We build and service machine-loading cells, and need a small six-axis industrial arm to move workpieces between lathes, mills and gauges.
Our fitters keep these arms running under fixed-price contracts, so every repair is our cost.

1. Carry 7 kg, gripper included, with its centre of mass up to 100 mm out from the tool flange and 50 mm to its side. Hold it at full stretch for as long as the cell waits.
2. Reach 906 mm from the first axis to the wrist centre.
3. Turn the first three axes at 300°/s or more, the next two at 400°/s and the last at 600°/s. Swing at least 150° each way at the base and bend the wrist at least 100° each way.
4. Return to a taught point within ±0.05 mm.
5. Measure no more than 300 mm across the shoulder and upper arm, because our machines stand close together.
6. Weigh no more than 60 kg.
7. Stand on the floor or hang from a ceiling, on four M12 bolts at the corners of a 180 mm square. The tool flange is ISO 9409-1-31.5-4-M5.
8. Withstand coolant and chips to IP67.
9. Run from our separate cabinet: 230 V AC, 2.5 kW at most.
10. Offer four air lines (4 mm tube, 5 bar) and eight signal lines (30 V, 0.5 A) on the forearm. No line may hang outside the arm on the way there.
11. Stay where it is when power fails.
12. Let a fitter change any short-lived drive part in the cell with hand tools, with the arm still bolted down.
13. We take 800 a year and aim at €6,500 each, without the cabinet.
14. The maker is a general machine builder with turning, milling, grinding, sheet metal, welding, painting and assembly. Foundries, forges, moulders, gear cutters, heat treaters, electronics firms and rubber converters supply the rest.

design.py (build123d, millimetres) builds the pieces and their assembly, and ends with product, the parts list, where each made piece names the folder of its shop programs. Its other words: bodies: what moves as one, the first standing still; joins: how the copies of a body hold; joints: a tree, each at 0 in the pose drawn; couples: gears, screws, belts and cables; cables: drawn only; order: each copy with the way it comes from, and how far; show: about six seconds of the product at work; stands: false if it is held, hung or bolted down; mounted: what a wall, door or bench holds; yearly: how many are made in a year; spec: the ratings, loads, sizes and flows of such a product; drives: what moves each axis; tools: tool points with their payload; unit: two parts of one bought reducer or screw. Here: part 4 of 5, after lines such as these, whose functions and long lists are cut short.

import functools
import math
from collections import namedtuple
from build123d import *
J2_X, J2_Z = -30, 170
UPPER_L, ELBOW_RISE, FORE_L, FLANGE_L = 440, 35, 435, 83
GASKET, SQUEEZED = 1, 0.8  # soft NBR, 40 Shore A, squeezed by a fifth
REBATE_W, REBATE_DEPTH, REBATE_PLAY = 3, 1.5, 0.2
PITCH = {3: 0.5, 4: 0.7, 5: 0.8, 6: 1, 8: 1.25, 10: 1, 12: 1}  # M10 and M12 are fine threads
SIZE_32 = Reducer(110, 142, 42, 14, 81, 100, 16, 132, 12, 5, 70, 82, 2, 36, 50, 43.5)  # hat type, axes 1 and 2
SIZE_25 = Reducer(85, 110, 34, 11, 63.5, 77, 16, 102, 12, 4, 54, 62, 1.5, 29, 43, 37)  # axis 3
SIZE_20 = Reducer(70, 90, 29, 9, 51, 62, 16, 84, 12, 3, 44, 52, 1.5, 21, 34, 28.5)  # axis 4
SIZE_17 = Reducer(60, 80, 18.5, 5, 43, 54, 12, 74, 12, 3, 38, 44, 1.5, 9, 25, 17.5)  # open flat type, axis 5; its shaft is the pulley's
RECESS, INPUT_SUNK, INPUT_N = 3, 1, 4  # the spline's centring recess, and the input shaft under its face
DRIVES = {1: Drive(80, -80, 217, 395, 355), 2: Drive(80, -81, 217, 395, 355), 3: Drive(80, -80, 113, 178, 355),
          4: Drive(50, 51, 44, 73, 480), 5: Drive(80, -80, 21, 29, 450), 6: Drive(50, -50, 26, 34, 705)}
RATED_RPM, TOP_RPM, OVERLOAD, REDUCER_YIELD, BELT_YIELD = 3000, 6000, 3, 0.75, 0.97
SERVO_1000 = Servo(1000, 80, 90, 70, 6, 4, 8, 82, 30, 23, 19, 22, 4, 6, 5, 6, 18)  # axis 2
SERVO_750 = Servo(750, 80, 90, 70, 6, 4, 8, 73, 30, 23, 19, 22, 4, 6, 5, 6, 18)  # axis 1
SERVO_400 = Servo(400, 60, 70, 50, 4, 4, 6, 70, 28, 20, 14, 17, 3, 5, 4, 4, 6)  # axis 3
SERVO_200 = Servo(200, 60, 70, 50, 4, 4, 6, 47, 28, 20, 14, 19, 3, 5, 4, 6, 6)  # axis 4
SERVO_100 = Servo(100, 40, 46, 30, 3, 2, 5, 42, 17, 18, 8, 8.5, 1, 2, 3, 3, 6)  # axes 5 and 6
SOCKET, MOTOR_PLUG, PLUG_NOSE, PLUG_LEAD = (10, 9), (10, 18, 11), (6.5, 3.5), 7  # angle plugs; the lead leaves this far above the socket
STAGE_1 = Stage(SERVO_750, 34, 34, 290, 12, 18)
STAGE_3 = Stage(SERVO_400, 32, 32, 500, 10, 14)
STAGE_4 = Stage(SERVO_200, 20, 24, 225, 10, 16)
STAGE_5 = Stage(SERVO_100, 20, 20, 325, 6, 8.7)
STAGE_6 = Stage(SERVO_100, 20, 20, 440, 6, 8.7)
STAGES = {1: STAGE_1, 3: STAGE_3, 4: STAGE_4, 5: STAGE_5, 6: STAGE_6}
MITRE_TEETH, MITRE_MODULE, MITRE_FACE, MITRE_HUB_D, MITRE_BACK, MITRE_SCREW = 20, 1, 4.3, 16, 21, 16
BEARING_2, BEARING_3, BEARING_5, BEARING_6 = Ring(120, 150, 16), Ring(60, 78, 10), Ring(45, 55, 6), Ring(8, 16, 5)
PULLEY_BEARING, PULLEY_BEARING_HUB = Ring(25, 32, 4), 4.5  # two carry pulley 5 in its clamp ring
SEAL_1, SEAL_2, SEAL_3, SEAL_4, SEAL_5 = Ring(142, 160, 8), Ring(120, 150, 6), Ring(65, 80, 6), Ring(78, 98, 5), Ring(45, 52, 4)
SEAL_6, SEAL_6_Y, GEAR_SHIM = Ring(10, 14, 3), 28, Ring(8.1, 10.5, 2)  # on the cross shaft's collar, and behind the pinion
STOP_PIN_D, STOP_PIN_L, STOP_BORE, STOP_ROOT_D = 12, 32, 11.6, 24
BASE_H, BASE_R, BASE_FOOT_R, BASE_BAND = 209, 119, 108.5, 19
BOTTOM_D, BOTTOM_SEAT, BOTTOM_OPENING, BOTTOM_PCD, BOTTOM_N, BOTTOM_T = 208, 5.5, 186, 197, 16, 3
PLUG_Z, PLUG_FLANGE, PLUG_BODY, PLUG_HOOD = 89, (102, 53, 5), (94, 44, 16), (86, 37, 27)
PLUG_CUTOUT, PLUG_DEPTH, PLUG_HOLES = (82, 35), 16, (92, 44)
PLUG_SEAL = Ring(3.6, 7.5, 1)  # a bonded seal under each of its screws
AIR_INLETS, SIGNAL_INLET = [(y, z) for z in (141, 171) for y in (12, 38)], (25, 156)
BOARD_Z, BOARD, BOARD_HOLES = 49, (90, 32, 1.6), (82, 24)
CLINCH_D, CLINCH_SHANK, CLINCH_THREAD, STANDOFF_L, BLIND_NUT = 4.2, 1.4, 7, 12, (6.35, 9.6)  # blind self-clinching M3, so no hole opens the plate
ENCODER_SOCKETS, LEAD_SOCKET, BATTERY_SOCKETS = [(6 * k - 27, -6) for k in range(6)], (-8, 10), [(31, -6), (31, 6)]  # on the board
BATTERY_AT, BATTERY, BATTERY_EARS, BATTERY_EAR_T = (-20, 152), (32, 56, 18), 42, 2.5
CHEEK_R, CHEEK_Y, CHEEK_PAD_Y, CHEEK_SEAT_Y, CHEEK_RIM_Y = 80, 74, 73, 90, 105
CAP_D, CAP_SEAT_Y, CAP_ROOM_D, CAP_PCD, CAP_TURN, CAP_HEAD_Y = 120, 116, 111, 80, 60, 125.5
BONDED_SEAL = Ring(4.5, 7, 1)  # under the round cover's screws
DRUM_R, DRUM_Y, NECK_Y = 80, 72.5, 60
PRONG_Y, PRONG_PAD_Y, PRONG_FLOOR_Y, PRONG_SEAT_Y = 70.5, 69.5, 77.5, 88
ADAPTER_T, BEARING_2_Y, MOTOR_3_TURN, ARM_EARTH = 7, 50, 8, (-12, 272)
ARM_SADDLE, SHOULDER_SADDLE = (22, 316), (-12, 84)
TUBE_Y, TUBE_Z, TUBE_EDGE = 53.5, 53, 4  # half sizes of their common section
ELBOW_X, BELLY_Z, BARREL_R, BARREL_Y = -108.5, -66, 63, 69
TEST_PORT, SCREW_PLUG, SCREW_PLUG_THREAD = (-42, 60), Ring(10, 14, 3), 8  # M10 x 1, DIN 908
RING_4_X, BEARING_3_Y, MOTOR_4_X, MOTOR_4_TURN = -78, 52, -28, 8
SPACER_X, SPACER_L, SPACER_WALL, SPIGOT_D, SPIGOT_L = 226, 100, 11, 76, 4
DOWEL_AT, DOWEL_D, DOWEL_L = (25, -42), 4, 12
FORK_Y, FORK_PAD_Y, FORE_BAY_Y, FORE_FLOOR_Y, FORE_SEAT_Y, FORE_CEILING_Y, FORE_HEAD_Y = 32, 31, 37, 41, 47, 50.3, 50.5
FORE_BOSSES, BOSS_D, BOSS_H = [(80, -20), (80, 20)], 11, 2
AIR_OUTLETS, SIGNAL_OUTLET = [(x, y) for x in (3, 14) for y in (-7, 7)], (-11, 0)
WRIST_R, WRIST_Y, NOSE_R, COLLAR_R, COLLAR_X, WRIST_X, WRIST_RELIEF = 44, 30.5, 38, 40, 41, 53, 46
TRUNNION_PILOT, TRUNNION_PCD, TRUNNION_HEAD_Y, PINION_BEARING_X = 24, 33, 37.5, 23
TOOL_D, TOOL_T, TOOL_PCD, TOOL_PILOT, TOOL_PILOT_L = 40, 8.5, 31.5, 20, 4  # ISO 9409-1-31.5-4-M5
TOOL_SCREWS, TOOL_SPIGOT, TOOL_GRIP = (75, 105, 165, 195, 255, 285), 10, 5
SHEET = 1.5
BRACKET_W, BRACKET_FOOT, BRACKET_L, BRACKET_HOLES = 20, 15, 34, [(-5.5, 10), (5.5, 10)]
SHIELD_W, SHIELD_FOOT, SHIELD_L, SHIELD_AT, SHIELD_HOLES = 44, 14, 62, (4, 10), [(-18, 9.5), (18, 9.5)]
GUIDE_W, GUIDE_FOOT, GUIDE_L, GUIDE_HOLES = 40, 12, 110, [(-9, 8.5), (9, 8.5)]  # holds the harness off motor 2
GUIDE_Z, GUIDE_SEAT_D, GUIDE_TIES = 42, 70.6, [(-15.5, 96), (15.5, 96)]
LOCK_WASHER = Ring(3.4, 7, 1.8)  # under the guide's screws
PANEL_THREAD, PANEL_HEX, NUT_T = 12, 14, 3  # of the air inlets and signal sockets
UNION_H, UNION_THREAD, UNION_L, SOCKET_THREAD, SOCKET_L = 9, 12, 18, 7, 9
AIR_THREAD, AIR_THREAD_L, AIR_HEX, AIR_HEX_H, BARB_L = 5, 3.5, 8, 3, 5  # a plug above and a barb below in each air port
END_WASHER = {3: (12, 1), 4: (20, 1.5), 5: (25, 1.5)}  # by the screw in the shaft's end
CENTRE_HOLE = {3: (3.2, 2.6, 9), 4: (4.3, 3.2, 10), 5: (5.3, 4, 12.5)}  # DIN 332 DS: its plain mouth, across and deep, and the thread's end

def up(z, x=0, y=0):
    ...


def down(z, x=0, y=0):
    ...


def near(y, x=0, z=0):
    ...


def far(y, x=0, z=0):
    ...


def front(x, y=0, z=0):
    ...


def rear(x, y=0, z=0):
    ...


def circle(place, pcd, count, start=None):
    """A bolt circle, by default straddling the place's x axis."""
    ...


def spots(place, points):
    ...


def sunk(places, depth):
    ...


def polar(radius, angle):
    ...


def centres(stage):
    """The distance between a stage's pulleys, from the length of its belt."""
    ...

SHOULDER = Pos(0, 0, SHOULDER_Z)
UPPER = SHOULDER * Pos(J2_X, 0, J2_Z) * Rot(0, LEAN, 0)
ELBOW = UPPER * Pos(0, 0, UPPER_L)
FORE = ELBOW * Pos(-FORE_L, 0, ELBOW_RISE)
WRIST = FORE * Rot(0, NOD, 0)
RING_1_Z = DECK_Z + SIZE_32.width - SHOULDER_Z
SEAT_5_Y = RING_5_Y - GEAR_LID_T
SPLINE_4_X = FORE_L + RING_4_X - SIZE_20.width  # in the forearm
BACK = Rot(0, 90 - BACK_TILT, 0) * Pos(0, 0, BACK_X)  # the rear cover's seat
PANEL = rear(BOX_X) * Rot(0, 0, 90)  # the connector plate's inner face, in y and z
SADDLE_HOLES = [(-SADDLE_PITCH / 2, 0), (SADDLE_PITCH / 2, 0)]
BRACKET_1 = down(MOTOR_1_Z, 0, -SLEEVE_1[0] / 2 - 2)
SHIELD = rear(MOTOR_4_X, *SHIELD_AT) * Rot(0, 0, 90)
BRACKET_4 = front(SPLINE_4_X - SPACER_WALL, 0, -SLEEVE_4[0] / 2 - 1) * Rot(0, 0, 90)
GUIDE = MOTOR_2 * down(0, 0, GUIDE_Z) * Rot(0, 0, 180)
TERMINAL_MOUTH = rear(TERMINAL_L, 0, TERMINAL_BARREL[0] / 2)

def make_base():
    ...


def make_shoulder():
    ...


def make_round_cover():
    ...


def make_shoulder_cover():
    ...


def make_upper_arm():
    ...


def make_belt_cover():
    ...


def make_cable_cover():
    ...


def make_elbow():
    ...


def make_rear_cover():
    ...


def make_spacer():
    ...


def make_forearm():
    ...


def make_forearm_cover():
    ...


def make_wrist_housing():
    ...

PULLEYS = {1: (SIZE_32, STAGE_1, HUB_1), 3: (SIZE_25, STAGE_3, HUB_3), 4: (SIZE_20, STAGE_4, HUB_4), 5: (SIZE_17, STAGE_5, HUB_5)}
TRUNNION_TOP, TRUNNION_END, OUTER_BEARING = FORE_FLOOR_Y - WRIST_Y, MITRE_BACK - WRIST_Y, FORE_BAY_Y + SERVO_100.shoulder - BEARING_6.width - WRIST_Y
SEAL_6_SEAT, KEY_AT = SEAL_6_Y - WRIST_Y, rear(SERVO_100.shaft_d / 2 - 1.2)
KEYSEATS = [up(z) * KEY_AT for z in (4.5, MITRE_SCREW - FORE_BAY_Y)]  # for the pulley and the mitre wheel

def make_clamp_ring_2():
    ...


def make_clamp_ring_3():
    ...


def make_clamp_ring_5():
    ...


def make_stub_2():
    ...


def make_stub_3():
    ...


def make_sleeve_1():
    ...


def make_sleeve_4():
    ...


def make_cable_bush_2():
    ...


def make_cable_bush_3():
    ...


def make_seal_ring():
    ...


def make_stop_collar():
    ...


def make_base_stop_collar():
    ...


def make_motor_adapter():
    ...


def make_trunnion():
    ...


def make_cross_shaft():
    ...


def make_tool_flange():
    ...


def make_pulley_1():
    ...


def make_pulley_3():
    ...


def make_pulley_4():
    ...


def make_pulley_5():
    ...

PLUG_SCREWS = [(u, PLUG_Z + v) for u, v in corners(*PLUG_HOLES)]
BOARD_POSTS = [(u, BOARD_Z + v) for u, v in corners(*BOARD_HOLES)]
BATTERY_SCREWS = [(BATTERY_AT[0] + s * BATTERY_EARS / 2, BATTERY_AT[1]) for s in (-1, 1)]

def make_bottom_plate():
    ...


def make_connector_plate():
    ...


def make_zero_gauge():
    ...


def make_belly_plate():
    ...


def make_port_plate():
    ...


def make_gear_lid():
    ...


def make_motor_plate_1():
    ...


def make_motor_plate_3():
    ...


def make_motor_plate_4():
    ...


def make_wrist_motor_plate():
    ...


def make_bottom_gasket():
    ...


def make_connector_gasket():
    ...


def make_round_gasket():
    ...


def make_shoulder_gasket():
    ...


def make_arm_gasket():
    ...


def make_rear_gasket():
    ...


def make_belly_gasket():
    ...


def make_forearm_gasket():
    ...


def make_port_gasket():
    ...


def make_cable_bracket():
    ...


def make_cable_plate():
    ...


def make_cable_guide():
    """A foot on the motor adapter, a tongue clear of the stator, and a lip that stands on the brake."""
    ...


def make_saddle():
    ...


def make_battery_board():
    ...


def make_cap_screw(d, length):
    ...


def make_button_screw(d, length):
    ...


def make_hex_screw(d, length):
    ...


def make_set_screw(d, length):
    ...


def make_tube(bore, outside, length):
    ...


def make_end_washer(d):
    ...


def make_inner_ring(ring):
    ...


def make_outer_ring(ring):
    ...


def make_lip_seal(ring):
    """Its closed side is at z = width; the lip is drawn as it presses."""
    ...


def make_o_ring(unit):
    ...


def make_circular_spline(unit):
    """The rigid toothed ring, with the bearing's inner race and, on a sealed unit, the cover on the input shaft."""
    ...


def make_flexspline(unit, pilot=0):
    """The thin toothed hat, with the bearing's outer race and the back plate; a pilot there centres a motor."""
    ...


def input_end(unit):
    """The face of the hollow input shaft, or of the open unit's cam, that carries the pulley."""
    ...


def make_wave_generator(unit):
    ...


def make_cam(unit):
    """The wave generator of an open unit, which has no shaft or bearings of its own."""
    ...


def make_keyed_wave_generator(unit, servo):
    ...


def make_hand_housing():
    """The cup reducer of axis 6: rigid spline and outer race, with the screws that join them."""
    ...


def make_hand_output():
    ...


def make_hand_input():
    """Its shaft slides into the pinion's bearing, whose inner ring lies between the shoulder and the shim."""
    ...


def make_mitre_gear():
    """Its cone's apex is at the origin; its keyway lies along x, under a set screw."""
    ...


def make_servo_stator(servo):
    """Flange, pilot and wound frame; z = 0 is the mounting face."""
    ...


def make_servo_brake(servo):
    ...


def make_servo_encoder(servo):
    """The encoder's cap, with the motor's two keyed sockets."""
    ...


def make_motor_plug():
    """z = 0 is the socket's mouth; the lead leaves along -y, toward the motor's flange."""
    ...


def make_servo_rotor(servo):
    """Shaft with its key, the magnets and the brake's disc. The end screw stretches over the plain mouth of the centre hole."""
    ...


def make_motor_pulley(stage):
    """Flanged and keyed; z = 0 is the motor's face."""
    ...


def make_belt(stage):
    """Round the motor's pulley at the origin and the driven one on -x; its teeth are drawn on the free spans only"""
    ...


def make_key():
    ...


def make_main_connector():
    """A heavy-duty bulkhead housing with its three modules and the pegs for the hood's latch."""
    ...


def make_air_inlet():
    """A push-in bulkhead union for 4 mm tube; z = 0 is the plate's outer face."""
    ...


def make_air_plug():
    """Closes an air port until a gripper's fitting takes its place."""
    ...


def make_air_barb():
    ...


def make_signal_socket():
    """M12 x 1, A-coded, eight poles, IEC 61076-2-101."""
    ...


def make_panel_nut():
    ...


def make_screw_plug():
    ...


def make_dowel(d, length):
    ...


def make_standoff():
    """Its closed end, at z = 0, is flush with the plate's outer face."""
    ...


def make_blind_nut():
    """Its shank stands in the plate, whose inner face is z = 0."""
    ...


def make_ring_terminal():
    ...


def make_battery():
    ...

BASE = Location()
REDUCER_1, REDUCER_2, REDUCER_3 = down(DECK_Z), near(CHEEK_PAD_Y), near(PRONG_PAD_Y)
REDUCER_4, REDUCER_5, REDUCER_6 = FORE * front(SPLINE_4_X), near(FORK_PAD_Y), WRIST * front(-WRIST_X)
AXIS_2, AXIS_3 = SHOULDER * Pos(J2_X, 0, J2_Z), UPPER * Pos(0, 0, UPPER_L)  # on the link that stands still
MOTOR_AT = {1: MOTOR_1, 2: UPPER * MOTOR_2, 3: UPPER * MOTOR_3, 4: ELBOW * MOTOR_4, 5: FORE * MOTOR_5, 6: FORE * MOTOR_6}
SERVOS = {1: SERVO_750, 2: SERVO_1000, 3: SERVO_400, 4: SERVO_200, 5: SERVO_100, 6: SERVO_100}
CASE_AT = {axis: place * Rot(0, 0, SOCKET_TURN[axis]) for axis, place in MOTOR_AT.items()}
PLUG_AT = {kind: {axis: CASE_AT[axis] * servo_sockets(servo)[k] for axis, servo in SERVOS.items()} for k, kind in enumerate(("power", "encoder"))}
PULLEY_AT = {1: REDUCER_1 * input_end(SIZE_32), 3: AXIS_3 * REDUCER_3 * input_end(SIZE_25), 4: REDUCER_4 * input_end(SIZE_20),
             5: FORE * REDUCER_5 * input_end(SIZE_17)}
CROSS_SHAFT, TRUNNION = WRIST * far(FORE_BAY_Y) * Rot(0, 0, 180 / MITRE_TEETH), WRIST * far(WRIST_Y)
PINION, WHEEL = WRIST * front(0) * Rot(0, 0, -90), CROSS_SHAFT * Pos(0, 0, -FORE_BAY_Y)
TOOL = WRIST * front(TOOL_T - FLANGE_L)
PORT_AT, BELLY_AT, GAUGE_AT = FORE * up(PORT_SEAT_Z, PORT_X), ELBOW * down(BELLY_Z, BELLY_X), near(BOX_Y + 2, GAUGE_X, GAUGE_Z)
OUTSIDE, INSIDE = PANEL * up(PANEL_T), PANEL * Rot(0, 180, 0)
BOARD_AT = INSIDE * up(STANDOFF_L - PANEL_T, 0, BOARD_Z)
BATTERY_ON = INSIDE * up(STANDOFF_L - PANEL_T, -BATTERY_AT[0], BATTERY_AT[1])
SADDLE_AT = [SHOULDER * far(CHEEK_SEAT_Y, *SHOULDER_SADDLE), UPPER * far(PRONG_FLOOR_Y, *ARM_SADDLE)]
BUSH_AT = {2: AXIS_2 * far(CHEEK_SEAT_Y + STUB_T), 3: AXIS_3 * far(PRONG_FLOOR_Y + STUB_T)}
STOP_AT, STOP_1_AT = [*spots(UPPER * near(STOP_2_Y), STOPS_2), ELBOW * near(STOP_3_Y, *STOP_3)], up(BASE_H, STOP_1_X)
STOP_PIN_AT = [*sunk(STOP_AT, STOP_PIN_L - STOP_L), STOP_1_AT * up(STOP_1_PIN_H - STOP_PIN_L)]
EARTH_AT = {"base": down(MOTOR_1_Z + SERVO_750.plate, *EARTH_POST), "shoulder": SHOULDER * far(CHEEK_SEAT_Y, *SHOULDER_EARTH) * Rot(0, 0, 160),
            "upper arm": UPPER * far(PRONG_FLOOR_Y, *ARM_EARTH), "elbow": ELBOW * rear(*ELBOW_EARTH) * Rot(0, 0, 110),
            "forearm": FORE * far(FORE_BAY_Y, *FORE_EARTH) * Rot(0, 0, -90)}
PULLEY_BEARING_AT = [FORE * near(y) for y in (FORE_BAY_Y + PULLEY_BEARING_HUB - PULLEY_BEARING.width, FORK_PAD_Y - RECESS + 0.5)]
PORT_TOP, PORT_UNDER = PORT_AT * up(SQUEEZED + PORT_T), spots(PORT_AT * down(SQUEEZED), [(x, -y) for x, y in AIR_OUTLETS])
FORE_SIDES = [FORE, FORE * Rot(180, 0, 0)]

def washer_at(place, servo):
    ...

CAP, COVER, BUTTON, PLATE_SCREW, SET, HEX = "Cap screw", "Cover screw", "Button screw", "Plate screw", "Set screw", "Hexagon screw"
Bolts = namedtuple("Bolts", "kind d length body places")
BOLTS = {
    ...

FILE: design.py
    **{f"blanking plugs {k}": Bolts(SET, 4, 4, "forearm", spots(side * near(TUBE_Y + 1), FORE_BOSSES)) for k, side in enumerate(FORE_SIDES, 1)},
    **{f"saddle {k}": Bolts(CAP, 3, 6, body, spots(place * up(SHEET), SADDLE_HOLES))
       for k, (place, body) in enumerate(zip(SADDLE_AT, ("shoulder", "upper arm")), 1)},
    "battery": Bolts(CAP, 3, 8, "base", [BATTERY_ON * up(BATTERY_EAR_T, s * BATTERY_EARS / 2) for s in (-1, 1)]),
    "bracket 1": Bolts(CAP, 3, 6, "base", spots(BRACKET_1 * up(SHEET), BRACKET_HOLES)),
    "bracket 4": Bolts(CAP, 3, 6, "forearm", spots(FORE * BRACKET_4 * up(SHEET), BRACKET_HOLES)),
    "cable guide": Bolts(CAP, 3, 8, "upper arm", spots(UPPER * GUIDE * up(SHEET + LOCK_WASHER.width), GUIDE_HOLES)),
    "cable plate": Bolts(CAP, 3, 6, "elbow", spots(ELBOW * SHIELD * up(SHEET), SHIELD_HOLES)),
}
SCREW_KINDS = {**dict.fromkeys((CAP, COVER), ("ISO4762", make_cap_screw)),
               **dict.fromkeys((BUTTON, PLATE_SCREW), ("ISO7380", make_button_screw)), SET: ("ISO4026", make_set_screw),
               HEX: ("ISO4017", make_hex_screw)}
SCREW_FINISH = {COVER: "stainless steel", PLATE_SCREW: "stainless steel"}


def screws(kind, d, length):
    """Every screw of one size, in the order of the list."""
    screw = SCREW_KINDS[kind][1](d, length)
    return [place * screw for bolts in BOLTS.values() if bolts[:3] == (kind, d, length) for place in bolts.places]


def screw_name(bolts):
    return f"{bolts.kind} M{bolts.d}x{bolts.length}"


def screw_copies(key):
    keys, bolts = list(BOLTS), BOLTS[key]
    before = sum(len(BOLTS[k].places) for k in keys[:keys.index(key)] if BOLTS[k][:3] == bolts[:3])
    return [f"{screw_name(bolts)}-{before + k + 1}" for k in range(len(bolts.places))]


def o_ring_at(place, unit):
    return place * up(-0.28 * unit.cord)


# ================================================================ Harness
LINK = {"base": BASE, "shoulder": SHOULDER, "upper arm": UPPER, "elbow": ELBOW, "forearm": FORE}
MOTOR_ON = {1: "base", 2: "upper arm", 3: "upper arm", 4: "elbow", 5: "forearm", 6: "forearm"}
BEND = 3.6  # a bend's radius, in diameters
# The bundle's corners: link, place, the ways across it and over it there, and whether it is spread flat to pass motor 2
Corner = namedtuple("Corner", "link at across over ribbon", defaults=[False])
WEST, NORTH, ABOVE = (-1, 0, 0), (0, 1, 0), (0, 0, 1)
RIBBON_Y, RIBBON_Z = 115, GUIDE_Z + SHEET + 2.4
TRUNK = [
    # A loop in the base lets the connector plate be drawn out, to reach the battery and the plugs.
    Corner("base", (88, 0, PLUG_Z), (0.6, 1, 0), ABOVE), Corner("base", (56, 60, PLUG_Z), (0.6, 1, 0), ABOVE),
    Corner("base", (0, 60, PLUG_Z), (-1, 1, 0), ABOVE),
    Corner("base", (0, 0, PLUG_Z), WEST, (0, 1, 1)), Corner("base", (0, 0, 135), WEST, NORTH),
    Corner("shoulder", (0, 0, 18), WEST, NORTH), Corner("shoulder", (0, 0, 47), WEST, (0, 1, -1)), Corner("shoulder", (-8, 98, 47), WEST, (0, 1, -1)),
    Corner("shoulder", (SHOULDER_SADDLE[0], 98, 93), WEST, (0, 1, -0.2)),
    # Between the shoulder's saddle and the guide on motor 2 it bows past the axis, so it is long enough at every angle.
    Corner("shoulder", (-22, RIBBON_Y, 122), WEST, NORTH, True), Corner("shoulder", (J2_X - 30, RIBBON_Y, J2_Z), WEST, NORTH, True),
    Corner("upper arm", (0, RIBBON_Y, RIBBON_Z), WEST, (0, 1, 1), True),
    Corner("upper arm", (0, 30, RIBBON_Z), WEST, (0, -1, 1), True), Corner("upper arm", (18, 28, 130), WEST, (0, -1, 0)),
    Corner("upper arm", (24, 36, 205), WEST, (0, -1, 0.3)), Corner("upper arm", (ARM_SADDLE[0], 85.5, 285), WEST, (0, -1, 0.3)),
    Corner("upper arm", (ARM_SADDLE[0], 85.5, 340), WEST, (0, -1, 0.1)), Corner("upper arm", (6, 97, 385), WEST, (0, -1, 0.1)),
    Corner("upper arm", (0, 97, UPPER_L + 4), WEST, (0, -1, -1)),
    Corner("elbow", (0, 56, 8), WEST, (0, -0.2, -1)), Corner("elbow", (0, 0, ELBOW_RISE), (-1, 1, -0.4), (0, 0, -1)),
    Corner("elbow", (MOTOR_4_X, 0, ELBOW_RISE), NORTH, (0, 0, -1)),
    Corner("forearm", (295, 0, 0), NORTH, (0, 0, -1)), Corner("forearm", (262, 0, 0), NORTH, (0, 0, -1))]
TO_SHOULDER_WINDOW, TO_AXIS_2, TO_NECK, TO_ARM_WINDOW, TO_ELBOW = 7, 11, 14, 15, 20  # how many corners a branch follows
Lane = namedtuple("Lane", "across over spread layer", defaults=[0])  # its place in the round bundle, and in the flat one
LANES = {
    "power 2": Lane(-9, 4.7, -26.4), "encoder 2": Lane(-9, 0, -21.8), "power 3": Lane(9.2, 0, 13.6), "encoder 3": Lane(9, -4.7, 17.9),
    "power 4": Lane(-9, -4.7, -17.4), "encoder 4": Lane(9, 4.7, 9.3),
    "power 5": Lane(4.1, 4.1, 2.9), "encoder 5": Lane(0, 4.1, -1.1), "power 6": Lane(-4.1, 4.1, -9.1), "encoder 6": Lane(-4.1, 0, -13.1),
    "signal": Lane(0, 0, -5.1), "earth": Lane(6.6, 2.05, 6.1),
    "air 1": Lane(-4.1, -4.1, -6.2, 4.1), "air 2": Lane(4.1, 0, 6.2, 4.1), "air 3": Lane(0, -4.1, -2.1, 4.1), "air 4": Lane(4.1, -4.1, 2.1, 4.1)}


def on(link, *points):
    return [(link, (LINK[link] * Pos(*p)).position) for p in points]


def bundled(name, count=None, start=0):
    lane, route = LANES[name], []
    for corner in TRUNK[start:count]:
        across, over = lane[2:] if corner.ribbon else lane[:2]
        route += on(corner.link, Vector(corner.at) + Vector(corner.across) * across + Vector(corner.over) * over)
    return route


def lead(link, mouth, length):
    """Straight into a socket."""
    return [(link, (mouth * up(length)).position), (link, mouth.position)]


def cable(d, finish, route):
    """Straight between its corners, and round each of them."""
    ways = [(b - a).normalized() for (_, a), (_, b) in zip(route, route[1:])]
    through = [(*route[0], ways[0])]
    for (link, at), first, then in zip(route[1:], ways, ways[1:]):
        half = math.radians(first.get_angle(then)) / 2
        leg = BEND * d * math.tan(half)
        middle = [(link, at + (then - first).normalized() * BEND * d * (1 / math.cos(half) - 1), (first + then).normalized())] if half > 0.5 else []
        through += [(link, at - first * leg, first), *middle,
                    (link, at + then * leg, then)] if half > 0.15 else [(link, at, (first + then).normalized())]
    return {"d": d, "finish": finish, "through": [[link, [round(v, 2) for v in at], [round(v, 3) for v in heading]]
                                                  for link, at, heading in (*through, (*route[-1], ways[-1]))]}


def motor_route(axis, kind):
    """From the base's box to a motor's plug."""
    link, name, mouth = MOTOR_ON[axis], f"{kind} {axis}", PLUG_AT[kind][axis] * near(MOTOR_PLUG[1] - SOCKET[1] / 2, 0, PLUG_LEAD)
    at = (LINK[link].inverse() * mouth).position
    if axis == 1:
        return [*on(link, (80, at.Y - 52, 55), (40, at.Y - 45, 66)), *lead(link, mouth, 28)]
    if axis == 2:
        # Over the axis with the bundle, in beside the guide, and round the brake to the plug
        (x, z, _), deep = polar(47, 57 - 0.6 * at.Z), 26 - 0.6 * at.Z
        return [*bundled(name, TO_AXIS_2), *on(link, (x, RIBBON_Y, z), (x, at.Y - deep, z)), *lead(link, mouth, deep)]
    if axis == 3:
        return [*bundled(name, TO_NECK), *lead(link, mouth, 25)]
    if axis == 4:
        return [*bundled(name, TO_ELBOW), *on(link, (-LANES[name].across, at.Y + 24, 18)), *lead(link, mouth, 24)]
    if axis == 5:
        length = 21 + (centres(STAGE_5) - at.X) / 2
        return [*bundled(name), *on(link, (196, at.Y - length, -28)), *lead(link, mouth, length)]
    return [*bundled(name), *lead(link, mouth, 18)]


def air_route(name, barb):
    """Over motor 6 to a barb under the port plate."""
    at = (FORE.inverse() * barb).position
    return [*bundled(name), *on("forearm", (at.X + 20, at.Y * (12.5 - at.X / 16.5), 23)), *lead("forearm", barb, 15)]


def plug_pin(y, z):
    """On the inner face of the main connector."""
    return OUTSIDE * down(-PLUG_DEPTH, y, PLUG_Z + z)


def board_socket(at):
    return BOARD_AT * up(BOARD[2] + 6, *at)


def earth_lead(link, length):
    return lead(link, EARTH_AT[link] * TERMINAL_MOUTH, length)


AIR_IN = spots(OUTSIDE * down(-UNION_L), [(y, -z) for y, z in AIR_INLETS])
AIR_OUT = sunk(PORT_UNDER, -AIR_HEX_H - BARB_L)
# Supply, all from the cabinet (230 V AC, 2.5 kW), through the main connector:
#   motors 1 to 6: a servo drive each, 200 V three-phase; rated 4.4, 5.7, 2.6, 1.5, 1.1, 1.1 A, peak three times that; 18 poles of the 16 A module.
#     Each power line has four cores of 0.75 (1, 2), 0.5 (3, 4) or 0.3 mm2 (5, 6); the fourth is the motor's earth, and ends at the base's earth screws
#   brakes 1 to 6: the cabinet's brake outputs, 24 V, 0.4 A each; two more cores of 0.2 mm2 in each power line; the module of 12 poles
#   encoders 1 to 6: 5 V, 0.1 A each, and an RS-485 pair to each drive; 16 poles of the third module, the board's lead, the board, and a line of
#     three twisted pairs of 0.1 mm2 each, in a braided screen that the board leads to the connector plate and to the cabinet
#   encoder memory: 3.6 V, 0.2 mA in all, from the battery through the board
#   tool: eight lines of 30 V, 0.5 A between the two signal sockets, and four air tubes of FEP, 4 x 2.5, good for 5 bar at 150 C
#   emergency stop: two channels on the cabinet and pendant take the torque off all drives and drop the brakes; the arm has no button
#   earth: 2.5 mm2 from the main connector to the base, and 1 mm2, more than any phase, to a screw of its own in shoulder, upper arm, elbow and forearm;
#     the wire that comes and the one that goes on share one crimp, so no link's earth hangs on a motor, a plug or another screw;
#     the last wire is doubled back in its barrel, so each of these crimps holds 2 mm2
# A line is a twist of loose thin-wall ETFE cores (1.4, 1.2, 1.0 and 0.8 across) with no jacket, so that it bears torsion.
CABLES = [
    *(cable(d, "orange rubber", [*lead("base", plug_pin(6 * axis - 21, -2), 20)[::-1], *motor_route(axis, "power")])
      for axis, d in zip(SERVOS, (5, 5, 4.5, 4.5, 4, 4))),
    *(cable(4, "green rubber", [*lead("base", board_socket(at), 24)[::-1], *motor_route(axis, "encoder")]) for axis, at in zip(SERVOS, ENCODER_SOCKETS)),
    *(cable(4, "blue plastic", [*lead("base", inlet, 24)[::-1], *air_route(f"air {k}", barb)]) for k, (inlet, barb) in enumerate(zip(AIR_IN, AIR_OUT), 1)),
    cable(4, "grey rubber", [*lead("base", OUTSIDE * down(-SOCKET_L, *SIGNAL_INLET), 30)[::-1], *bundled("signal"), *on("forearm", (194, 0, 27)),
                             *lead("forearm", PORT_TOP * down(-SOCKET_L, *SIGNAL_OUTLET), 17)]),
    cable(5.5, "green rubber", [*lead("base", board_socket(LEAD_SOCKET), 22)[::-1], *lead("base", plug_pin(24, 9), 26)]),
    *(cable(1.1, finish, [*lead("base", BATTERY_ON * near(BATTERY[1] / 2, -7 * s, BATTERY[2] / 2), 8)[::-1],
                          *on("base", (140 + 3 * s, -31 + 4 * s, 108)), *lead("base", board_socket(BATTERY_SOCKETS[0]) * up(0, 0, s), 14 - 3 * s)])
      for s, finish in ((1, "red rubber"), (-1, "black rubber"))),
    cable(3.6, "yellow rubber", [*lead("base", plug_pin(-30, 6), 35)[::-1], *on("base", (66, -50, 80)), *earth_lead("base", 20)]),
    *(cable(2.2, "yellow rubber", route) for route in (
        [*lead("base", plug_pin(-30, -6), 20)[::-1], *bundled("earth", TO_SHOULDER_WINDOW), *earth_lead("shoulder", 24)],
        [*earth_lead("shoulder", 20)[::-1], *bundled("earth", TO_ARM_WINDOW, TO_SHOULDER_WINDOW + 1), *earth_lead("upper arm", 10)],
        [*earth_lead("upper arm", 10)[::-1], *bundled("earth", TO_ELBOW, TO_ARM_WINDOW), *on("elbow", (-6, 30, 22)), *earth_lead("elbow", 20)],
        [*earth_lead("elbow", 12)[::-1], *bundled("earth", None, TO_ELBOW), *on("forearm", (201, 20, -4)), *earth_lead("forearm", 10)])),
]


if __name__ == "__main__":
    spline_32, terminal, blind_nut, bonded_seal = make_circular_spline(SIZE_32), make_ring_terminal(), make_blind_nut(), make_tube(*BONDED_SEAL)
    stator_100, brake_100, encoder_100, rotor_100 = (make(SERVO_100)
                                                     for make in (make_servo_stator, make_servo_brake, make_servo_encoder, make_servo_rotor))
    small_pulley, mitre_gear, small_inner, small_outer = make_motor_pulley(STAGE_5), make_mitre_gear(), make_inner_ring(BEARING_6), make_outer_ring(BEARING_6)
    small_bearings = [WRIST * front(-PINION_BEARING_X), WRIST * far(MITRE_BACK), TRUNNION * up(OUTER_BEARING)]
    arm_gasket, forearm_gasket, forearm_cover, wrist_plate = make_arm_gasket(), make_forearm_gasket(), make_forearm_cover(), make_wrist_motor_plate()
    saddle, bracket, collar, standoff, socket = make_saddle(), make_cable_bracket(), make_stop_collar(), make_standoff(), make_signal_socket()
    inlet, panel_nut, air_plug, barb, motor_plug, small_key = make_air_inlet(), make_panel_nut(), make_air_plug(), make_air_barb(), make_motor_plug(), make_key()
    stop_pin, washers = make_dowel(STOP_PIN_D, STOP_PIN_L), {d: make_end_washer(d) for d in END_WASHER}
    pulley_inner, pulley_outer = make_inner_ring(PULLEY_BEARING), make_outer_ring(PULLEY_BEARING)
    plug_seal, lock_washer = make_tube(*PLUG_SEAL), make_tube(*LOCK_WASHER)
    assembly = Compound(children=[
        make_base(),  # Base-1
        down(BOTTOM_SEAT + SQUEEZED) * make_bottom_gasket(),  # Bottom gasket-1
        down(BOTTOM_SEAT) * make_bottom_plate(),  # Bottom plate-1
        PANEL * up(-REBATE_DEPTH) * make_connector_gasket(),  # Connector gasket-1
        PANEL * make_connector_plate(),  # Connector plate-1
        OUTSIDE * up(0, 0, PLUG_Z) * make_main_connector(),  # Main connector-1
        *[place * plug_seal for place in sunk(BOLTS["connector"].places, PLUG_SEAL.width)],  # Bonded seal M3
        *[place * inlet for place in spots(OUTSIDE, AIR_INLETS)],  # Air inlet
        OUTSIDE * up(0, *SIGNAL_INLET) * socket,  # Signal socket-1
        *[place * Rot(180, 0, 0) * standoff for place in spots(OUTSIDE, BOARD_POSTS + BATTERY_SCREWS)],  # Standoff
        *[place * blind_nut for place in spots(PANEL, PLUG_SCREWS)],  # Blind nut
        *[place * panel_nut for place in spots(PANEL * up(-NUT_T), [*AIR_INLETS, SIGNAL_INLET])],  # Panel nut
        BOARD_AT * make_battery_board(),  # Battery board-1
        BATTERY_ON * make_battery(),  # Battery-1
        *[place * saddle for place in SADDLE_AT],  # Saddle
        *[place * terminal for place in EARTH_AT.values()],  # Earth terminal
        GAUGE_AT * make_zero_gauge(),  # Zero gauge-1
        *[place * stop_pin for place in STOP_PIN_AT],  # Stop pin
        STOP_1_AT * make_base_stop_collar(),  # Base stop collar-1
        up(BASE_H - SEAL_1.width) * make_lip_seal(SEAL_1),  # Lip seal 1-1
        REDUCER_1 * spline_32,  # Circular spline 1-1
        REDUCER_1 * make_flexspline(SIZE_32),  # Flexspline 1-1
        REDUCER_1 * make_wave_generator(SIZE_32),  # Wave generator 1-1
        *[o_ring_at(place, SIZE_32) * make_o_ring(SIZE_32) for place in (REDUCER_1, AXIS_2 * REDUCER_2)],  # O-ring 82
        PULLEY_AT[1] * make_pulley_1(),  # Pulley 1-1
        MOTOR_AT[1] * make_belt(STAGE_1),  # Belt 1-1
        MOTOR_AT[1] * make_motor_pulley(STAGE_1),  # Motor pulley 1-1
        MOTOR_AT[1] * make_motor_plate_1(),  # Motor plate 1-1
        CASE_AT[1] * make_servo_stator(SERVO_750),  # Stator 750 W-1
        CASE_AT[1] * make_servo_brake(SERVO_750),  # Brake 750 W-1
        CASE_AT[1] * make_servo_encoder(SERVO_750),  # Encoder 750 W-1
        MOTOR_AT[1] * make_servo_rotor(SERVO_750),  # Rotor 750 W-1
        *[place * motor_plug for place in PLUG_AT["power"].values()],  # Power plug
        *[place * motor_plug for place in PLUG_AT["encoder"].values()],  # Encoder plug
        *[washer_at(MOTOR_AT[axis], SERVOS[axis]) * washers[5] for axis in (1, 2)],  # End washer M5
        *[place * bracket for place in (BRACKET_1, FORE * BRACKET_4)],  # Cable bracket
        SHOULDER * make_shoulder(),  # Shoulder-1
        SHOULDER * up(RING_1_Z) * make_sleeve_1(),  # Sleeve 1-1
        AXIS_2 * near(CHEEK_SEAT_Y) * make_clamp_ring_2(),  # Clamp ring 2-1
        AXIS_2 * near(CAP_SEAT_Y) * make_round_gasket(),  # Round gasket-1
        SHOULDER * make_round_cover(),  # Round cover-1
        *[place * bonded_seal for place in sunk(BOLTS["round cover"].places, BONDED_SEAL.width)],  # Bonded seal
        AXIS_2 * far(CHEEK_SEAT_Y) * make_stub_2(),  # Stub 2-1
        BUSH_AT[2] * make_cable_bush_2(),  # Cable bush 2-1
        SHOULDER * near(-CHEEK_SEAT_Y - GASKET) * make_shoulder_gasket(),  # Shoulder gasket-1
        SHOULDER * make_shoulder_cover(),  # Shoulder cover-1
        AXIS_2 * REDUCER_2 * spline_32,  # Circular spline 2-1
        UPPER * REDUCER_2 * make_flexspline(SIZE_32, SERVO_1000.pilot),  # Flexspline 2-1
        UPPER * REDUCER_2 * make_keyed_wave_generator(SIZE_32, SERVO_1000),  # Wave generator 2-1
        MOTOR_AT[2] * make_motor_adapter(),  # Motor adapter-1
        CASE_AT[2] * make_servo_stator(SERVO_1000),  # Stator 1000 W-1
        CASE_AT[2] * make_servo_brake(SERVO_1000),  # Brake 1000 W-1
        CASE_AT[2] * make_servo_encoder(SERVO_1000),  # Encoder 1000 W-1
        MOTOR_AT[2] * make_servo_rotor(SERVO_1000),  # Rotor 1000 W-1
        UPPER * GUIDE * make_cable_guide(),  # Cable guide-1
        *[place * lock_washer for place in sunk(BOLTS["cable guide"].places, LOCK_WASHER.width)],  # Lock washer
        AXIS_2 * far(BEARING_2_Y) * make_inner_ring(BEARING_2),  # Bearing 2 inner ring-1
        UPPER * far(BEARING_2_Y) * make_outer_ring(BEARING_2),  # Bearing 2 outer ring-1

        UPPER * far(DRUM_Y - SEAL_2.width) * make_lip_seal(SEAL_2),  # Lip seal 2-1
        UPPER * make_upper_arm(),  # Upper arm-1
        *[place * collar for place in STOP_AT],  # Stop collar
        *[UPPER * near(y) * arm_gasket for y in (PRONG_SEAT_Y, -PRONG_SEAT_Y - GASKET)],  # Arm gasket
        UPPER * make_belt_cover(),  # Belt cover-1
        UPPER * make_cable_cover(),  # Cable cover-1
        MOTOR_AT[3] * make_motor_plate_3(),  # Motor plate 3-1
        CASE_AT[3] * make_servo_stator(SERVO_400),  # Stator 400 W-1
        CASE_AT[3] * make_servo_brake(SERVO_400),  # Brake 400 W-1
        CASE_AT[3] * make_servo_encoder(SERVO_400),  # Encoder 400 W-1
        MOTOR_AT[3] * make_servo_rotor(SERVO_400),  # Rotor 400 W-1
        MOTOR_AT[3] * make_motor_pulley(STAGE_3),  # Motor pulley 3-1
        *[washer_at(MOTOR_AT[axis], SERVOS[axis]) * washers[4] for axis in (3, 4)],  # End washer M4
        MOTOR_AT[3] * make_belt(STAGE_3),  # Belt 3-1
        PULLEY_AT[3] * make_pulley_3(),  # Pulley 3-1
        AXIS_3 * near(PRONG_FLOOR_Y) * make_clamp_ring_3(),  # Clamp ring 3-1
        AXIS_3 * REDUCER_3 * make_circular_spline(SIZE_25),  # Circular spline 3-1
        ELBOW * REDUCER_3 * make_flexspline(SIZE_25),  # Flexspline 3-1
        AXIS_3 * REDUCER_3 * make_wave_generator(SIZE_25),  # Wave generator 3-1
        o_ring_at(AXIS_3 * REDUCER_3, SIZE_25) * make_o_ring(SIZE_25),  # O-ring 62-1
        AXIS_3 * far(PRONG_FLOOR_Y) * make_stub_3(),  # Stub 3-1
        BUSH_AT[3] * make_cable_bush_3(),  # Cable bush 3-1
        AXIS_3 * far(BEARING_3_Y) * make_inner_ring(BEARING_3),  # Bearing 3 inner ring-1
        ELBOW * far(BEARING_3_Y) * make_outer_ring(BEARING_3),  # Bearing 3 outer ring-1
        ELBOW * far(BARREL_Y - SEAL_3.width) * make_lip_seal(SEAL_3),  # Lip seal 3-1
        ELBOW * make_elbow(),  # Elbow-1
        ELBOW * BACK * make_rear_gasket(),  # Rear gasket-1
        ELBOW * BACK * make_rear_cover(),  # Rear cover-1
        BELLY_AT * up(-2 * SQUEEZED) * make_belly_gasket(),  # Belly gasket-1
        BELLY_AT * make_belly_plate(),  # Belly plate-1
        ELBOW * near(TUBE_Y - SCREW_PLUG.width, *TEST_PORT) * make_screw_plug(),  # Screw plug-1
        MOTOR_AT[4] * make_motor_plate_4(),  # Motor plate 4-1
        ELBOW * SHIELD * make_cable_plate(),  # Cable plate-1
        CASE_AT[4] * make_servo_stator(SERVO_200),  # Stator 200 W-1
        CASE_AT[4] * make_servo_brake(SERVO_200),  # Brake 200 W-1
        CASE_AT[4] * make_servo_encoder(SERVO_200),  # Encoder 200 W-1
        MOTOR_AT[4] * make_servo_rotor(SERVO_200),  # Rotor 200 W-1
        MOTOR_AT[4] * make_motor_pulley(STAGE_4),  # Motor pulley 4-1
        MOTOR_AT[4] * Rot(0, 0, -MOTOR_4_TURN) * make_belt(STAGE_4),  # Belt 4-1
        PULLEY_AT[4] * make_pulley_4(),  # Pulley 4-1
        REDUCER_4 * make_circular_spline(SIZE_20),  # Circular spline 4-1
        REDUCER_4 * make_flexspline(SIZE_20),  # Flexspline 4-1
        REDUCER_4 * make_wave_generator(SIZE_20),  # Wave generator 4-1
        o_ring_at(REDUCER_4, SIZE_20) * make_o_ring(SIZE_20),  # O-ring 52-1
        ELBOW * front(ELBOW_X + SEAL_4.width, 0, ELBOW_RISE) * make_lip_seal(SEAL_4),  # Lip seal 4-1
        REDUCER_4 * make_sleeve_4(),  # Sleeve 4-1
        FORE * rear(SPLINE_4_X) * make_seal_ring(),  # Seal ring-1
        FORE * make_spacer(),  # Spacer-1
        FORE * rear(SPACER_X - DOWEL_L / 2, *DOWEL_AT) * make_dowel(DOWEL_D, DOWEL_L),  # Dowel-1
        FORE * make_forearm(),  # Forearm-1
        *[side * near(FORE_SEAT_Y + REBATE_DEPTH - 2 * GASKET) * forearm_gasket for side in FORE_SIDES],  # Forearm gasket
        *[side * forearm_cover for side in FORE_SIDES],  # Forearm cover
        PORT_AT * make_port_gasket(),  # Port gasket-1
        PORT_AT * up(SQUEEZED) * make_port_plate(),  # Port plate-1
        *[place * air_plug for place in spots(PORT_TOP, AIR_OUTLETS)],  # Air plug
        *[place * barb for place in PORT_UNDER],  # Air barb
        PORT_TOP * up(0, *SIGNAL_OUTLET) * socket,  # Signal socket-2
        *[MOTOR_AT[axis] * wrist_plate for axis in (5, 6)],  # Wrist motor plate
        *[CASE_AT[axis] * stator_100 for axis in (5, 6)],  # Stator 100 W
        *[CASE_AT[axis] * brake_100 for axis in (5, 6)],  # Brake 100 W
        *[CASE_AT[axis] * encoder_100 for axis in (5, 6)],  # Encoder 100 W
        *[MOTOR_AT[axis] * rotor_100 for axis in (5, 6)],  # Rotor 100 W
        *[place * small_pulley for place in (MOTOR_AT[5], MOTOR_AT[6], CROSS_SHAFT)],  # Wrist pulley
        *[washer_at(place, SERVO_100) * washers[3] for place in (MOTOR_AT[5], MOTOR_AT[6], CROSS_SHAFT)],  # End washer M3
        MOTOR_AT[5] * make_belt(STAGE_5),  # Belt 5-1
        MOTOR_AT[6] * make_belt(STAGE_6),  # Belt 6-1
        PULLEY_AT[5] * make_pulley_5(),  # Pulley 5-1
        FORE * near(FORE_BAY_Y) * make_clamp_ring_5(),  # Clamp ring 5-1
        *[place * pulley_inner for place in PULLEY_BEARING_AT],  # Pulley bearing inner ring
        *[place * pulley_outer for place in PULLEY_BEARING_AT],  # Pulley bearing outer ring
        FORE * REDUCER_5 * make_circular_spline(SIZE_17),  # Circular spline 5-1
        WRIST * REDUCER_5 * make_flexspline(SIZE_17),  # Flexspline 5-1
        FORE * REDUCER_5 * make_cam(SIZE_17),  # Wave generator 5-1
        WRIST * near(SEAT_5_Y) * make_gear_lid(),  # Gear lid-1
        o_ring_at(FORE * REDUCER_5, SIZE_17) * make_o_ring(SIZE_17),  # O-ring 44-1
        FORE * near(-FORK_Y - SEAL_5.width) * make_lip_seal(SEAL_5),  # Lip seal 5-1
        FORE * far(FORK_Y + SEAL_5.width) * make_outer_ring(BEARING_5),  # Bearing 5 outer ring-1
        WRIST * far(FORK_Y + SEAL_5.width) * make_inner_ring(BEARING_5),  # Bearing 5 inner ring-1
        WRIST * make_wrist_housing(),  # Wrist housing-1
        TRUNNION * make_trunnion(),  # Trunnion-1
        TRUNNION * up(SEAL_6_SEAT) * make_lip_seal(SEAL_6),  # Lip seal 6-1
        *[place * small_inner for place in small_bearings],  # Bearing 688 inner ring
        *[place * small_outer for place in small_bearings],  # Bearing 688 outer ring
        CROSS_SHAFT * make_cross_shaft(),  # Cross shaft-1
        *[place * small_key for place in (*(CROSS_SHAFT * seat for seat in KEYSEATS), PINION * up(MITRE_SCREW) * KEY_AT)],  # Key
        PINION * up(MITRE_BACK) * make_tube(*GEAR_SHIM),  # Gear shim-1
        *[place * mitre_gear for place in (PINION, WHEEL)],  # Mitre gear
        REDUCER_6 * make_hand_housing(),  # Circular spline 6-1
        REDUCER_6 * make_hand_output(),  # Flexspline 6-1
        REDUCER_6 * Rot(0, 0, -90) * make_hand_input(),  # Wave generator 6-1
        TOOL * make_tool_flange(),  # Tool flange-1
        *screws(CAP, 3, 6),  # Cap screw M3x6
        *screws(CAP, 3, 8),  # Cap screw M3x8
        *screws(CAP, 3, 10),  # Cap screw M3x10
        *screws(CAP, 3, 12),  # Cap screw M3x12
        *screws(CAP, 3, 16),  # Cap screw M3x16
        *screws(CAP, 3, 20),  # Cap screw M3x20
        *screws(CAP, 3, 25),  # Cap screw M3x25
        *screws(CAP, 3, 35),  # Cap screw M3x35
        *screws(CAP, 3, 45),  # Cap screw M3x45
        *screws(CAP, 4, 8),  # Cap screw M4x8
        *screws(CAP, 4, 10),  # Cap screw M4x10
        *screws(CAP, 4, 12),  # Cap screw M4x12
        *screws(CAP, 4, 16),  # Cap screw M4x16
        *screws(CAP, 4, 30),  # Cap screw M4x30
        *screws(CAP, 5, 8),  # Cap screw M5x8
        *screws(CAP, 5, 10),  # Cap screw M5x10
        *screws(CAP, 5, 16),  # Cap screw M5x16
        *screws(CAP, 5, 20),  # Cap screw M5x20
        *screws(CAP, 5, 30),  # Cap screw M5x30
        *screws(CAP, 5, 40),  # Cap screw M5x40
        *screws(CAP, 5, 45),  # Cap screw M5x45
        *screws(CAP, 6, 14),  # Cap screw M6x14
        *screws(COVER, 3, 8),  # Cover screw M3x8
        *screws(COVER, 3, 16),  # Cover screw M3x16
        *screws(COVER, 4, 10),  # Cover screw M4x10
        *screws(COVER, 4, 16),  # Cover screw M4x16
        *screws(COVER, 4, 35),  # Cover screw M4x35
        *screws(BUTTON, 3, 6),  # Button screw M3x6
        *screws(BUTTON, 3, 8),  # Button screw M3x8
        *screws(BUTTON, 4, 10),  # Button screw M4x10
        *screws(BUTTON, 5, 12),  # Button screw M5x12
        *screws(PLATE_SCREW, 3, 10),  # Plate screw M3x10
        *screws(SET, 3, 3),  # Set screw M3x3
        *screws(SET, 4, 4),  # Set screw M4x4
        *screws(SET, 5, 5),  # Set screw M5x5
        *screws(HEX, 5, 50),  # Hexagon screw M5x50
    ])


# ================================================================ The product
def point(place):
    return [round(v, 3) for v in place.position]


def way(place, local=(0, 0, 1)):
    return [round(v, 5) for v in (place * Pos(*local)).position - place.position]


def copies(name, count):
    return [f"{name}-{k + 1}" for k in range(count)]


def made(name, material, finish, **more):
    return {name: {"folder": name.lower().replace(" ", "_"), "material": material, "finish": finish, **more}}


def bought(name, what, finish, material, grams, threads=(), **more):
    return {name: {"bought": what, "finish": finish, "material": material, "grams": grams, **({"threads": list(threads)} if threads else {}), **more}}


def thread(places, d, depth, pitch=None, male=False):
    return [{"male": male, "d": d, "pitch": pitch or PITCH[d], "from": point(p), "to": point(p * up(-depth))} for p in places]


def reducer_parts(axis, unit, kind, grams, keyed=False):
    what = f"strain wave reducer, {kind}, {DRIVES[axis].ratio}:1, {'keyed bore' if keyed else 'bare cam' if unit is SIZE_17 else 'hollow shaft'}"
    return {**bought(f"Circular spline {axis}", what, "steel", "steel", round(0.35 * grams),
                     thread(circle(up(0), unit.spline_pcd, unit.spline_n), unit.screw, 3 * unit.screw)),
            **bought(f"Flexspline {axis}", what, "blackened steel", "steel", round(0.5 * grams)),
            **bought(f"Wave generator {axis}", what, "steel", "steel", round(0.15 * grams),
                     () if keyed else thread(circle(input_end(unit), unit.input_pcd, INPUT_N), 3, 9))}


def servo_parts(servo, grams):
    watts, (_, plain, tapped) = servo.watts, CENTRE_HOLE[servo.end_screw]
    what = f"AC servo motor {watts} W 200 V {RATED_RPM}/{TOP_RPM} rpm, {servo.frame} mm frame, short keyed shaft, with 24 V brake and 23 bit absolute encoder"
    return {**bought(f"Stator {watts} W", what, "black paint", "aluminium", round(0.55 * grams)),
            **bought(f"Rotor {watts} W", what, "steel", "steel", round(0.2 * grams),
                     thread([up(servo.shaft_l - plain)], servo.end_screw, tapped - plain)),
            **bought(f"Brake {watts} W", what, "zinc steel", "steel", round(0.2 * grams)),
            **bought(f"Encoder {watts} W", what, "dark grey plastic", "PBT", round(0.05 * grams))}


def bearing_parts(name, what, grams):
    return {**bought(f"{name} inner ring", what, "steel", "steel", round(0.35 * grams)),
            **bought(f"{name} outer ring", what, "steel", "steel", round(0.65 * grams))}


def fitting_part(name, what, finish, grams, d, length):
    return bought(name, f"{what}, M{d}x{PITCH[d]}, with its sealing ring", finish, "brass", grams, thread([up(0)], d, length, male=True))


def torque(axis, overload, borne):
    """At a joint: what its motor gives through belt and reducer, and no more than the reducer bears."""
    stage, motor_torque = STAGES.get(axis), overload * SERVOS[axis].watts / (RATED_RPM * math.pi / 30)
    belt_gain = BELT_YIELD * stage.teeth / stage.motor_teeth if stage else 1
    return min(math.floor(motor_torque * belt_gain * abs(DRIVES[axis].turns) * REDUCER_YIELD), borne)


def merged(tables):
    return {key: value for table in tables for key, value in table.items()}


# The castings are solution treated and aged (T6) before they are machined; they are listed by their alloy alone
CASTING, WHITE, BLACK = "aluminium A356", "white paint", "black paint"
HAND = f"strain wave reducer, sealed cup type unit, size 17, {DRIVES[6].ratio}:1, with input shaft"
PIECES = merged([
    made("Base", CASTING, BLACK),
    *(made(name, CASTING, WHITE)
      for name in ("Shoulder", "Round cover", "Shoulder cover", "Upper arm", "Belt cover", "Cable cover", "Elbow", "Rear cover", "Spacer", "Forearm",
                   "Forearm cover", "Wrist housing")),
    *(made(name, "aluminium 5052-H32", finish)
      for name, finish in (("Bottom plate", BLACK), ("Connector plate", BLACK), ("Belly plate", WHITE), ("Port plate", WHITE))),
    made("Zero gauge", "steel DC01", "blackened steel"),
    *(made(name, "mild steel S235", "zinc steel") for name in ("Motor plate 1", "Motor plate 3", "Motor plate 4", "Wrist motor plate")),
    *(made(name, "steel DC01", "zinc steel") for name in ("Saddle", "Cable bracket", "Cable plate", "Cable guide", "Gear lid")),
    *(made(f"{name} gasket", "rubber NBR", "dark grey rubber")
      for name in ("Bottom", "Connector", "Round", "Shoulder", "Arm", "Rear", "Belly", "Forearm", "Port")),
    *(made(name, "steel C45", "blackened steel")
      for name in ("Clamp ring 2", "Clamp ring 3", "Clamp ring 5", "Motor adapter", "Stub 2", "Stub 3", "Seal ring", "Trunnion", "Cross shaft")),
    *(made(name, "free-cutting steel 11SMnPb30", "blackened steel") for name in ("Sleeve 1", "Sleeve 4")),
    made("Tool flange", "alloy steel 42CrMo4", "blackened steel"),
    *(made(f"Pulley {axis}", "aluminium 7075-T6", "grey anodised aluminium") for axis in PULLEYS),
    *(made(name, "acetal (POM)", "white plastic") for name in ("Cable bush 2", "Cable bush 3")),
    made("Stop collar", "TPU", "white plastic"), made("Base stop collar", "TPU", "black plastic"),
    made("Battery board", "FR4", "green"),
    reducer_parts(1, SIZE_32, "sealed hat type unit, size 32", 3900),
    reducer_parts(2, SIZE_32, "sealed hat type unit, size 32", 3900, True),
    reducer_parts(3, SIZE_25, "sealed hat type unit, size 25", 2100),
    reducer_parts(4, SIZE_20, "sealed hat type unit, size 20", 1300),
    reducer_parts(5, SIZE_17, "open flat hat type unit with a sealed output bearing, size 17", 420),
    bought("Circular spline 6", HAND, "blackened steel", "steel", 480),
    bought("Flexspline 6", HAND, "blackened steel", "steel", 130,
           thread([up(FLANGE_L - TOOL_T - WRIST_X) * Pos(polar(TOOL_PCD / 2, a)) for a in TOOL_SCREWS], 3, 7)),
    bought("Wave generator 6", HAND, "steel", "steel", 70),
    *(servo_parts(*sizes) for sizes in ((SERVO_1000, 3300), (SERVO_750, 2900), (SERVO_400, 1600), (SERVO_200, 1200), (SERVO_100, 550))),
    bought("Power plug", "keyed angle plug for a servo's phases, earth and brake, 6 poles, 250 V 9 A", "black plastic", "PBT", 4),
    bought("Encoder plug", "keyed angle plug for a servo's encoder, 6 poles and screen", "black plastic", "PBT", 4),
    *(bought(f"Motor pulley {axis}", f"flanged timing pulley HTD 5M, {stage.motor_teeth} teeth, keyed bore {stage.servo.shaft_d}", "aluminium",
             "aluminium", grams) for axis, stage, grams in ((1, STAGE_1, 85), (3, STAGE_3, 65), (4, STAGE_4, 22))),
    bought("Wrist pulley", "flanged timing pulley HTD 5M, 20 teeth, keyed bore 8", "aluminium", "aluminium", 15),
    *(bought(f"Belt {axis}", f"high-torque timing belt HTD {stage.belt_l}-5M-{stage.width}, glass cord", "black rubber", "rubber",
             round(stage.width * stage.belt_l / 270)) for axis, stage in STAGES.items()),
    bought("Mitre gear", "hardened mitre gear, module 1, 20 teeth, bore 8 with keyway", "steel", "steel", 14,
           thread([rear(MITRE_HUB_D / 2, 0, MITRE_SCREW)], 3, 3.1)),
    bought("Gear shim", "ground spacer ring {} x {} x {}, in steps of 0.05 for the mesh".format(*GEAR_SHIM), "steel", "steel", 0.5),
    *(bought(f"End washer M{d}", f"shaft end washer {d + 0.3} x {size} x {t}", "zinc steel", "steel", round(size**2 * t / 170))
      for d, (size, t) in END_WASHER.items()),
    bought("Key", "parallel key DIN 6885 A 2x2x6", "steel", "steel", 0.2),
    bearing_parts("Bearing 2", "ball bearing 6824-2RS 120x150x16", 550), bearing_parts("Bearing 3", "ball bearing 6812-2RS 60x78x10", 105),
    bearing_parts("Bearing 5", "ball bearing 6709-2RS 45x55x6", 25), bearing_parts("Pulley bearing", "ball bearing 6705-2RS 25x32x4", 7),
    {f"Bearing 688 {ring} ring": {"bought": "BEARING 688"} for ring in ("inner", "outer")},
    *(bought(f"Lip seal {k}", "radial shaft seal NBR {}x{}x{}".format(*ring), "black rubber", "rubber NBR", round(ring.outside * ring.width / 35))
      for k, ring in enumerate((SEAL_1, SEAL_2, SEAL_3, SEAL_4, SEAL_5, SEAL_6), 1)),
    {f"O-ring {unit.oring}": {"bought": f"ORING {unit.oring}x{unit.cord}"} for unit in (SIZE_32, SIZE_25, SIZE_20, SIZE_17)},
    bought("Main connector", "heavy-duty modular bulkhead connector, size 16 B: 20 poles 500 V 16 A, 12 poles 250 V 10 A, 25 poles 50 V 5 A"
           " and two earth screws, IP67, with its flange gasket", BLACK, "aluminium", 260),
    fitting_part("Air inlet", "push-in bulkhead union for 4 mm tube", "black plastic", 16, PANEL_THREAD, UNION_THREAD),
    fitting_part("Air plug", "hexagon blanking plug", "nickel", 1.6, AIR_THREAD, AIR_THREAD_L),
    fitting_part("Air barb", "barb fitting for 4 x 2.5 mm tube", "nickel", 1.7, AIR_THREAD, AIR_THREAD_L),
    fitting_part("Signal socket", "panel socket, 8 poles, 30 V 2 A, IP67", "nickel", 14, PANEL_THREAD, SOCKET_THREAD),
    bought("Panel nut", f"panel nut M{PANEL_THREAD}x1, {PANEL_HEX} across flats", "nickel", "brass", 1.4, thread([up(NUT_T)], PANEL_THREAD, NUT_T)),
    bought("Screw plug", f"screw plug DIN 908 M{SCREW_PLUG.bore}x1, with its sealing ring", "stainless steel", "stainless steel", 7,
           thread([up(0)], SCREW_PLUG.bore, SCREW_PLUG_THREAD, male=True)),
    bought("Stop pin", f"hardened stainless dowel pin ISO 8734 {STOP_PIN_D}m6x{STOP_PIN_L}", "stainless steel", "stainless steel", 28),
    bought("Bonded seal", "bonded sealing washer M4, {}x{}x{}, steel with an NBR lip".format(*BONDED_SEAL), "stainless steel", "stainless steel",
           0.15),
    bought("Bonded seal M3", "bonded sealing washer M3, {}x{}x{}, steel with an NBR lip".format(*PLUG_SEAL), "stainless steel", "stainless steel", 0.1),
    bought("Lock washer", "wedge locking washer pair DIN 25201 M3, {}x{}x{}".format(*LOCK_WASHER), "zinc steel", "steel", 0.3),
    bought("Earth terminal", "crimp ring terminal DIN 46234 M5, 1 to 2.5 mm2", "tin", "copper", 0.9),
    bought("Battery", "encoder battery pack 3.6 V 5.4 Ah, two primary lithium cells ER14505 with fuse and protection diodes, in a case with ears",
           "blue plastic", "ABS", 48),
    bought("Standoff", f"blind self-clinching standoff M3x{STANDOFF_L}", "stainless steel", "stainless steel", 0.9,
           thread([up(STANDOFF_L)], 3, CLINCH_THREAD)),
    bought("Blind nut", "blind self-clinching nut M3", "stainless steel", "stainless steel", 1.8, thread([up(CLINCH_SHANK)], 3, CLINCH_THREAD)),
    {"Dowel": {"bought": f"ISO2338 {DOWEL_D}x{DOWEL_L}"}},
    {screw_name(bolts): {"bought": f"{SCREW_KINDS[bolts.kind][0]} M{bolts.d}x{bolts.length}",
                         **({"finish": SCREW_FINISH[bolts.kind]} if bolts.kind in SCREW_FINISH else {})} for bolts in BOLTS.values()},
])

MOTOR_COPY = {1: "750 W-1", 2: "1000 W-1", 3: "400 W-1", 4: "200 W-1", 5: "100 W-1", 6: "100 W-2"}
ROTOR_PULLEY = {1: "Motor pulley 1-1", 3: "Motor pulley 3-1", 4: "Motor pulley 4-1", 5: "Wrist pulley-1", 6: "Wrist pulley-2"}
WASHER = {1: "End washer M5-1", 2: "End washer M5-2", 3: "End washer M4-1", 4: "End washer M4-2", 5: "End washer M3-1", 6: "End washer M3-2"}
PLATE = {1: "Motor plate 1-1", 3: "Motor plate 3-1", 4: "Motor plate 4-1", 5: "Wrist motor plate-1", 6: "Wrist motor plate-2"}


def ones(*names):
    return [f"{name}-1" for name in names]


def motor_case(axis):
    return [f"{part} {MOTOR_COPY[axis]}" for part in ("Stator", "Brake", "Encoder")]


def motor(axis):
    return [*motor_case(axis), f"Rotor {MOTOR_COPY[axis]}"]


def plugs(axis):
    return [f"Power plug-{axis}", f"Encoder plug-{axis}"]


def reducer(axis):
    return ones(f"Circular spline {axis}", f"Flexspline {axis}", f"Wave generator {axis}")


def bearing(name, k=1):
    return [f"{name} inner ring-{k}", f"{name} outer ring-{k}"]


PORT_FITTINGS = [*copies("Air plug", 4), "Signal socket-2"]
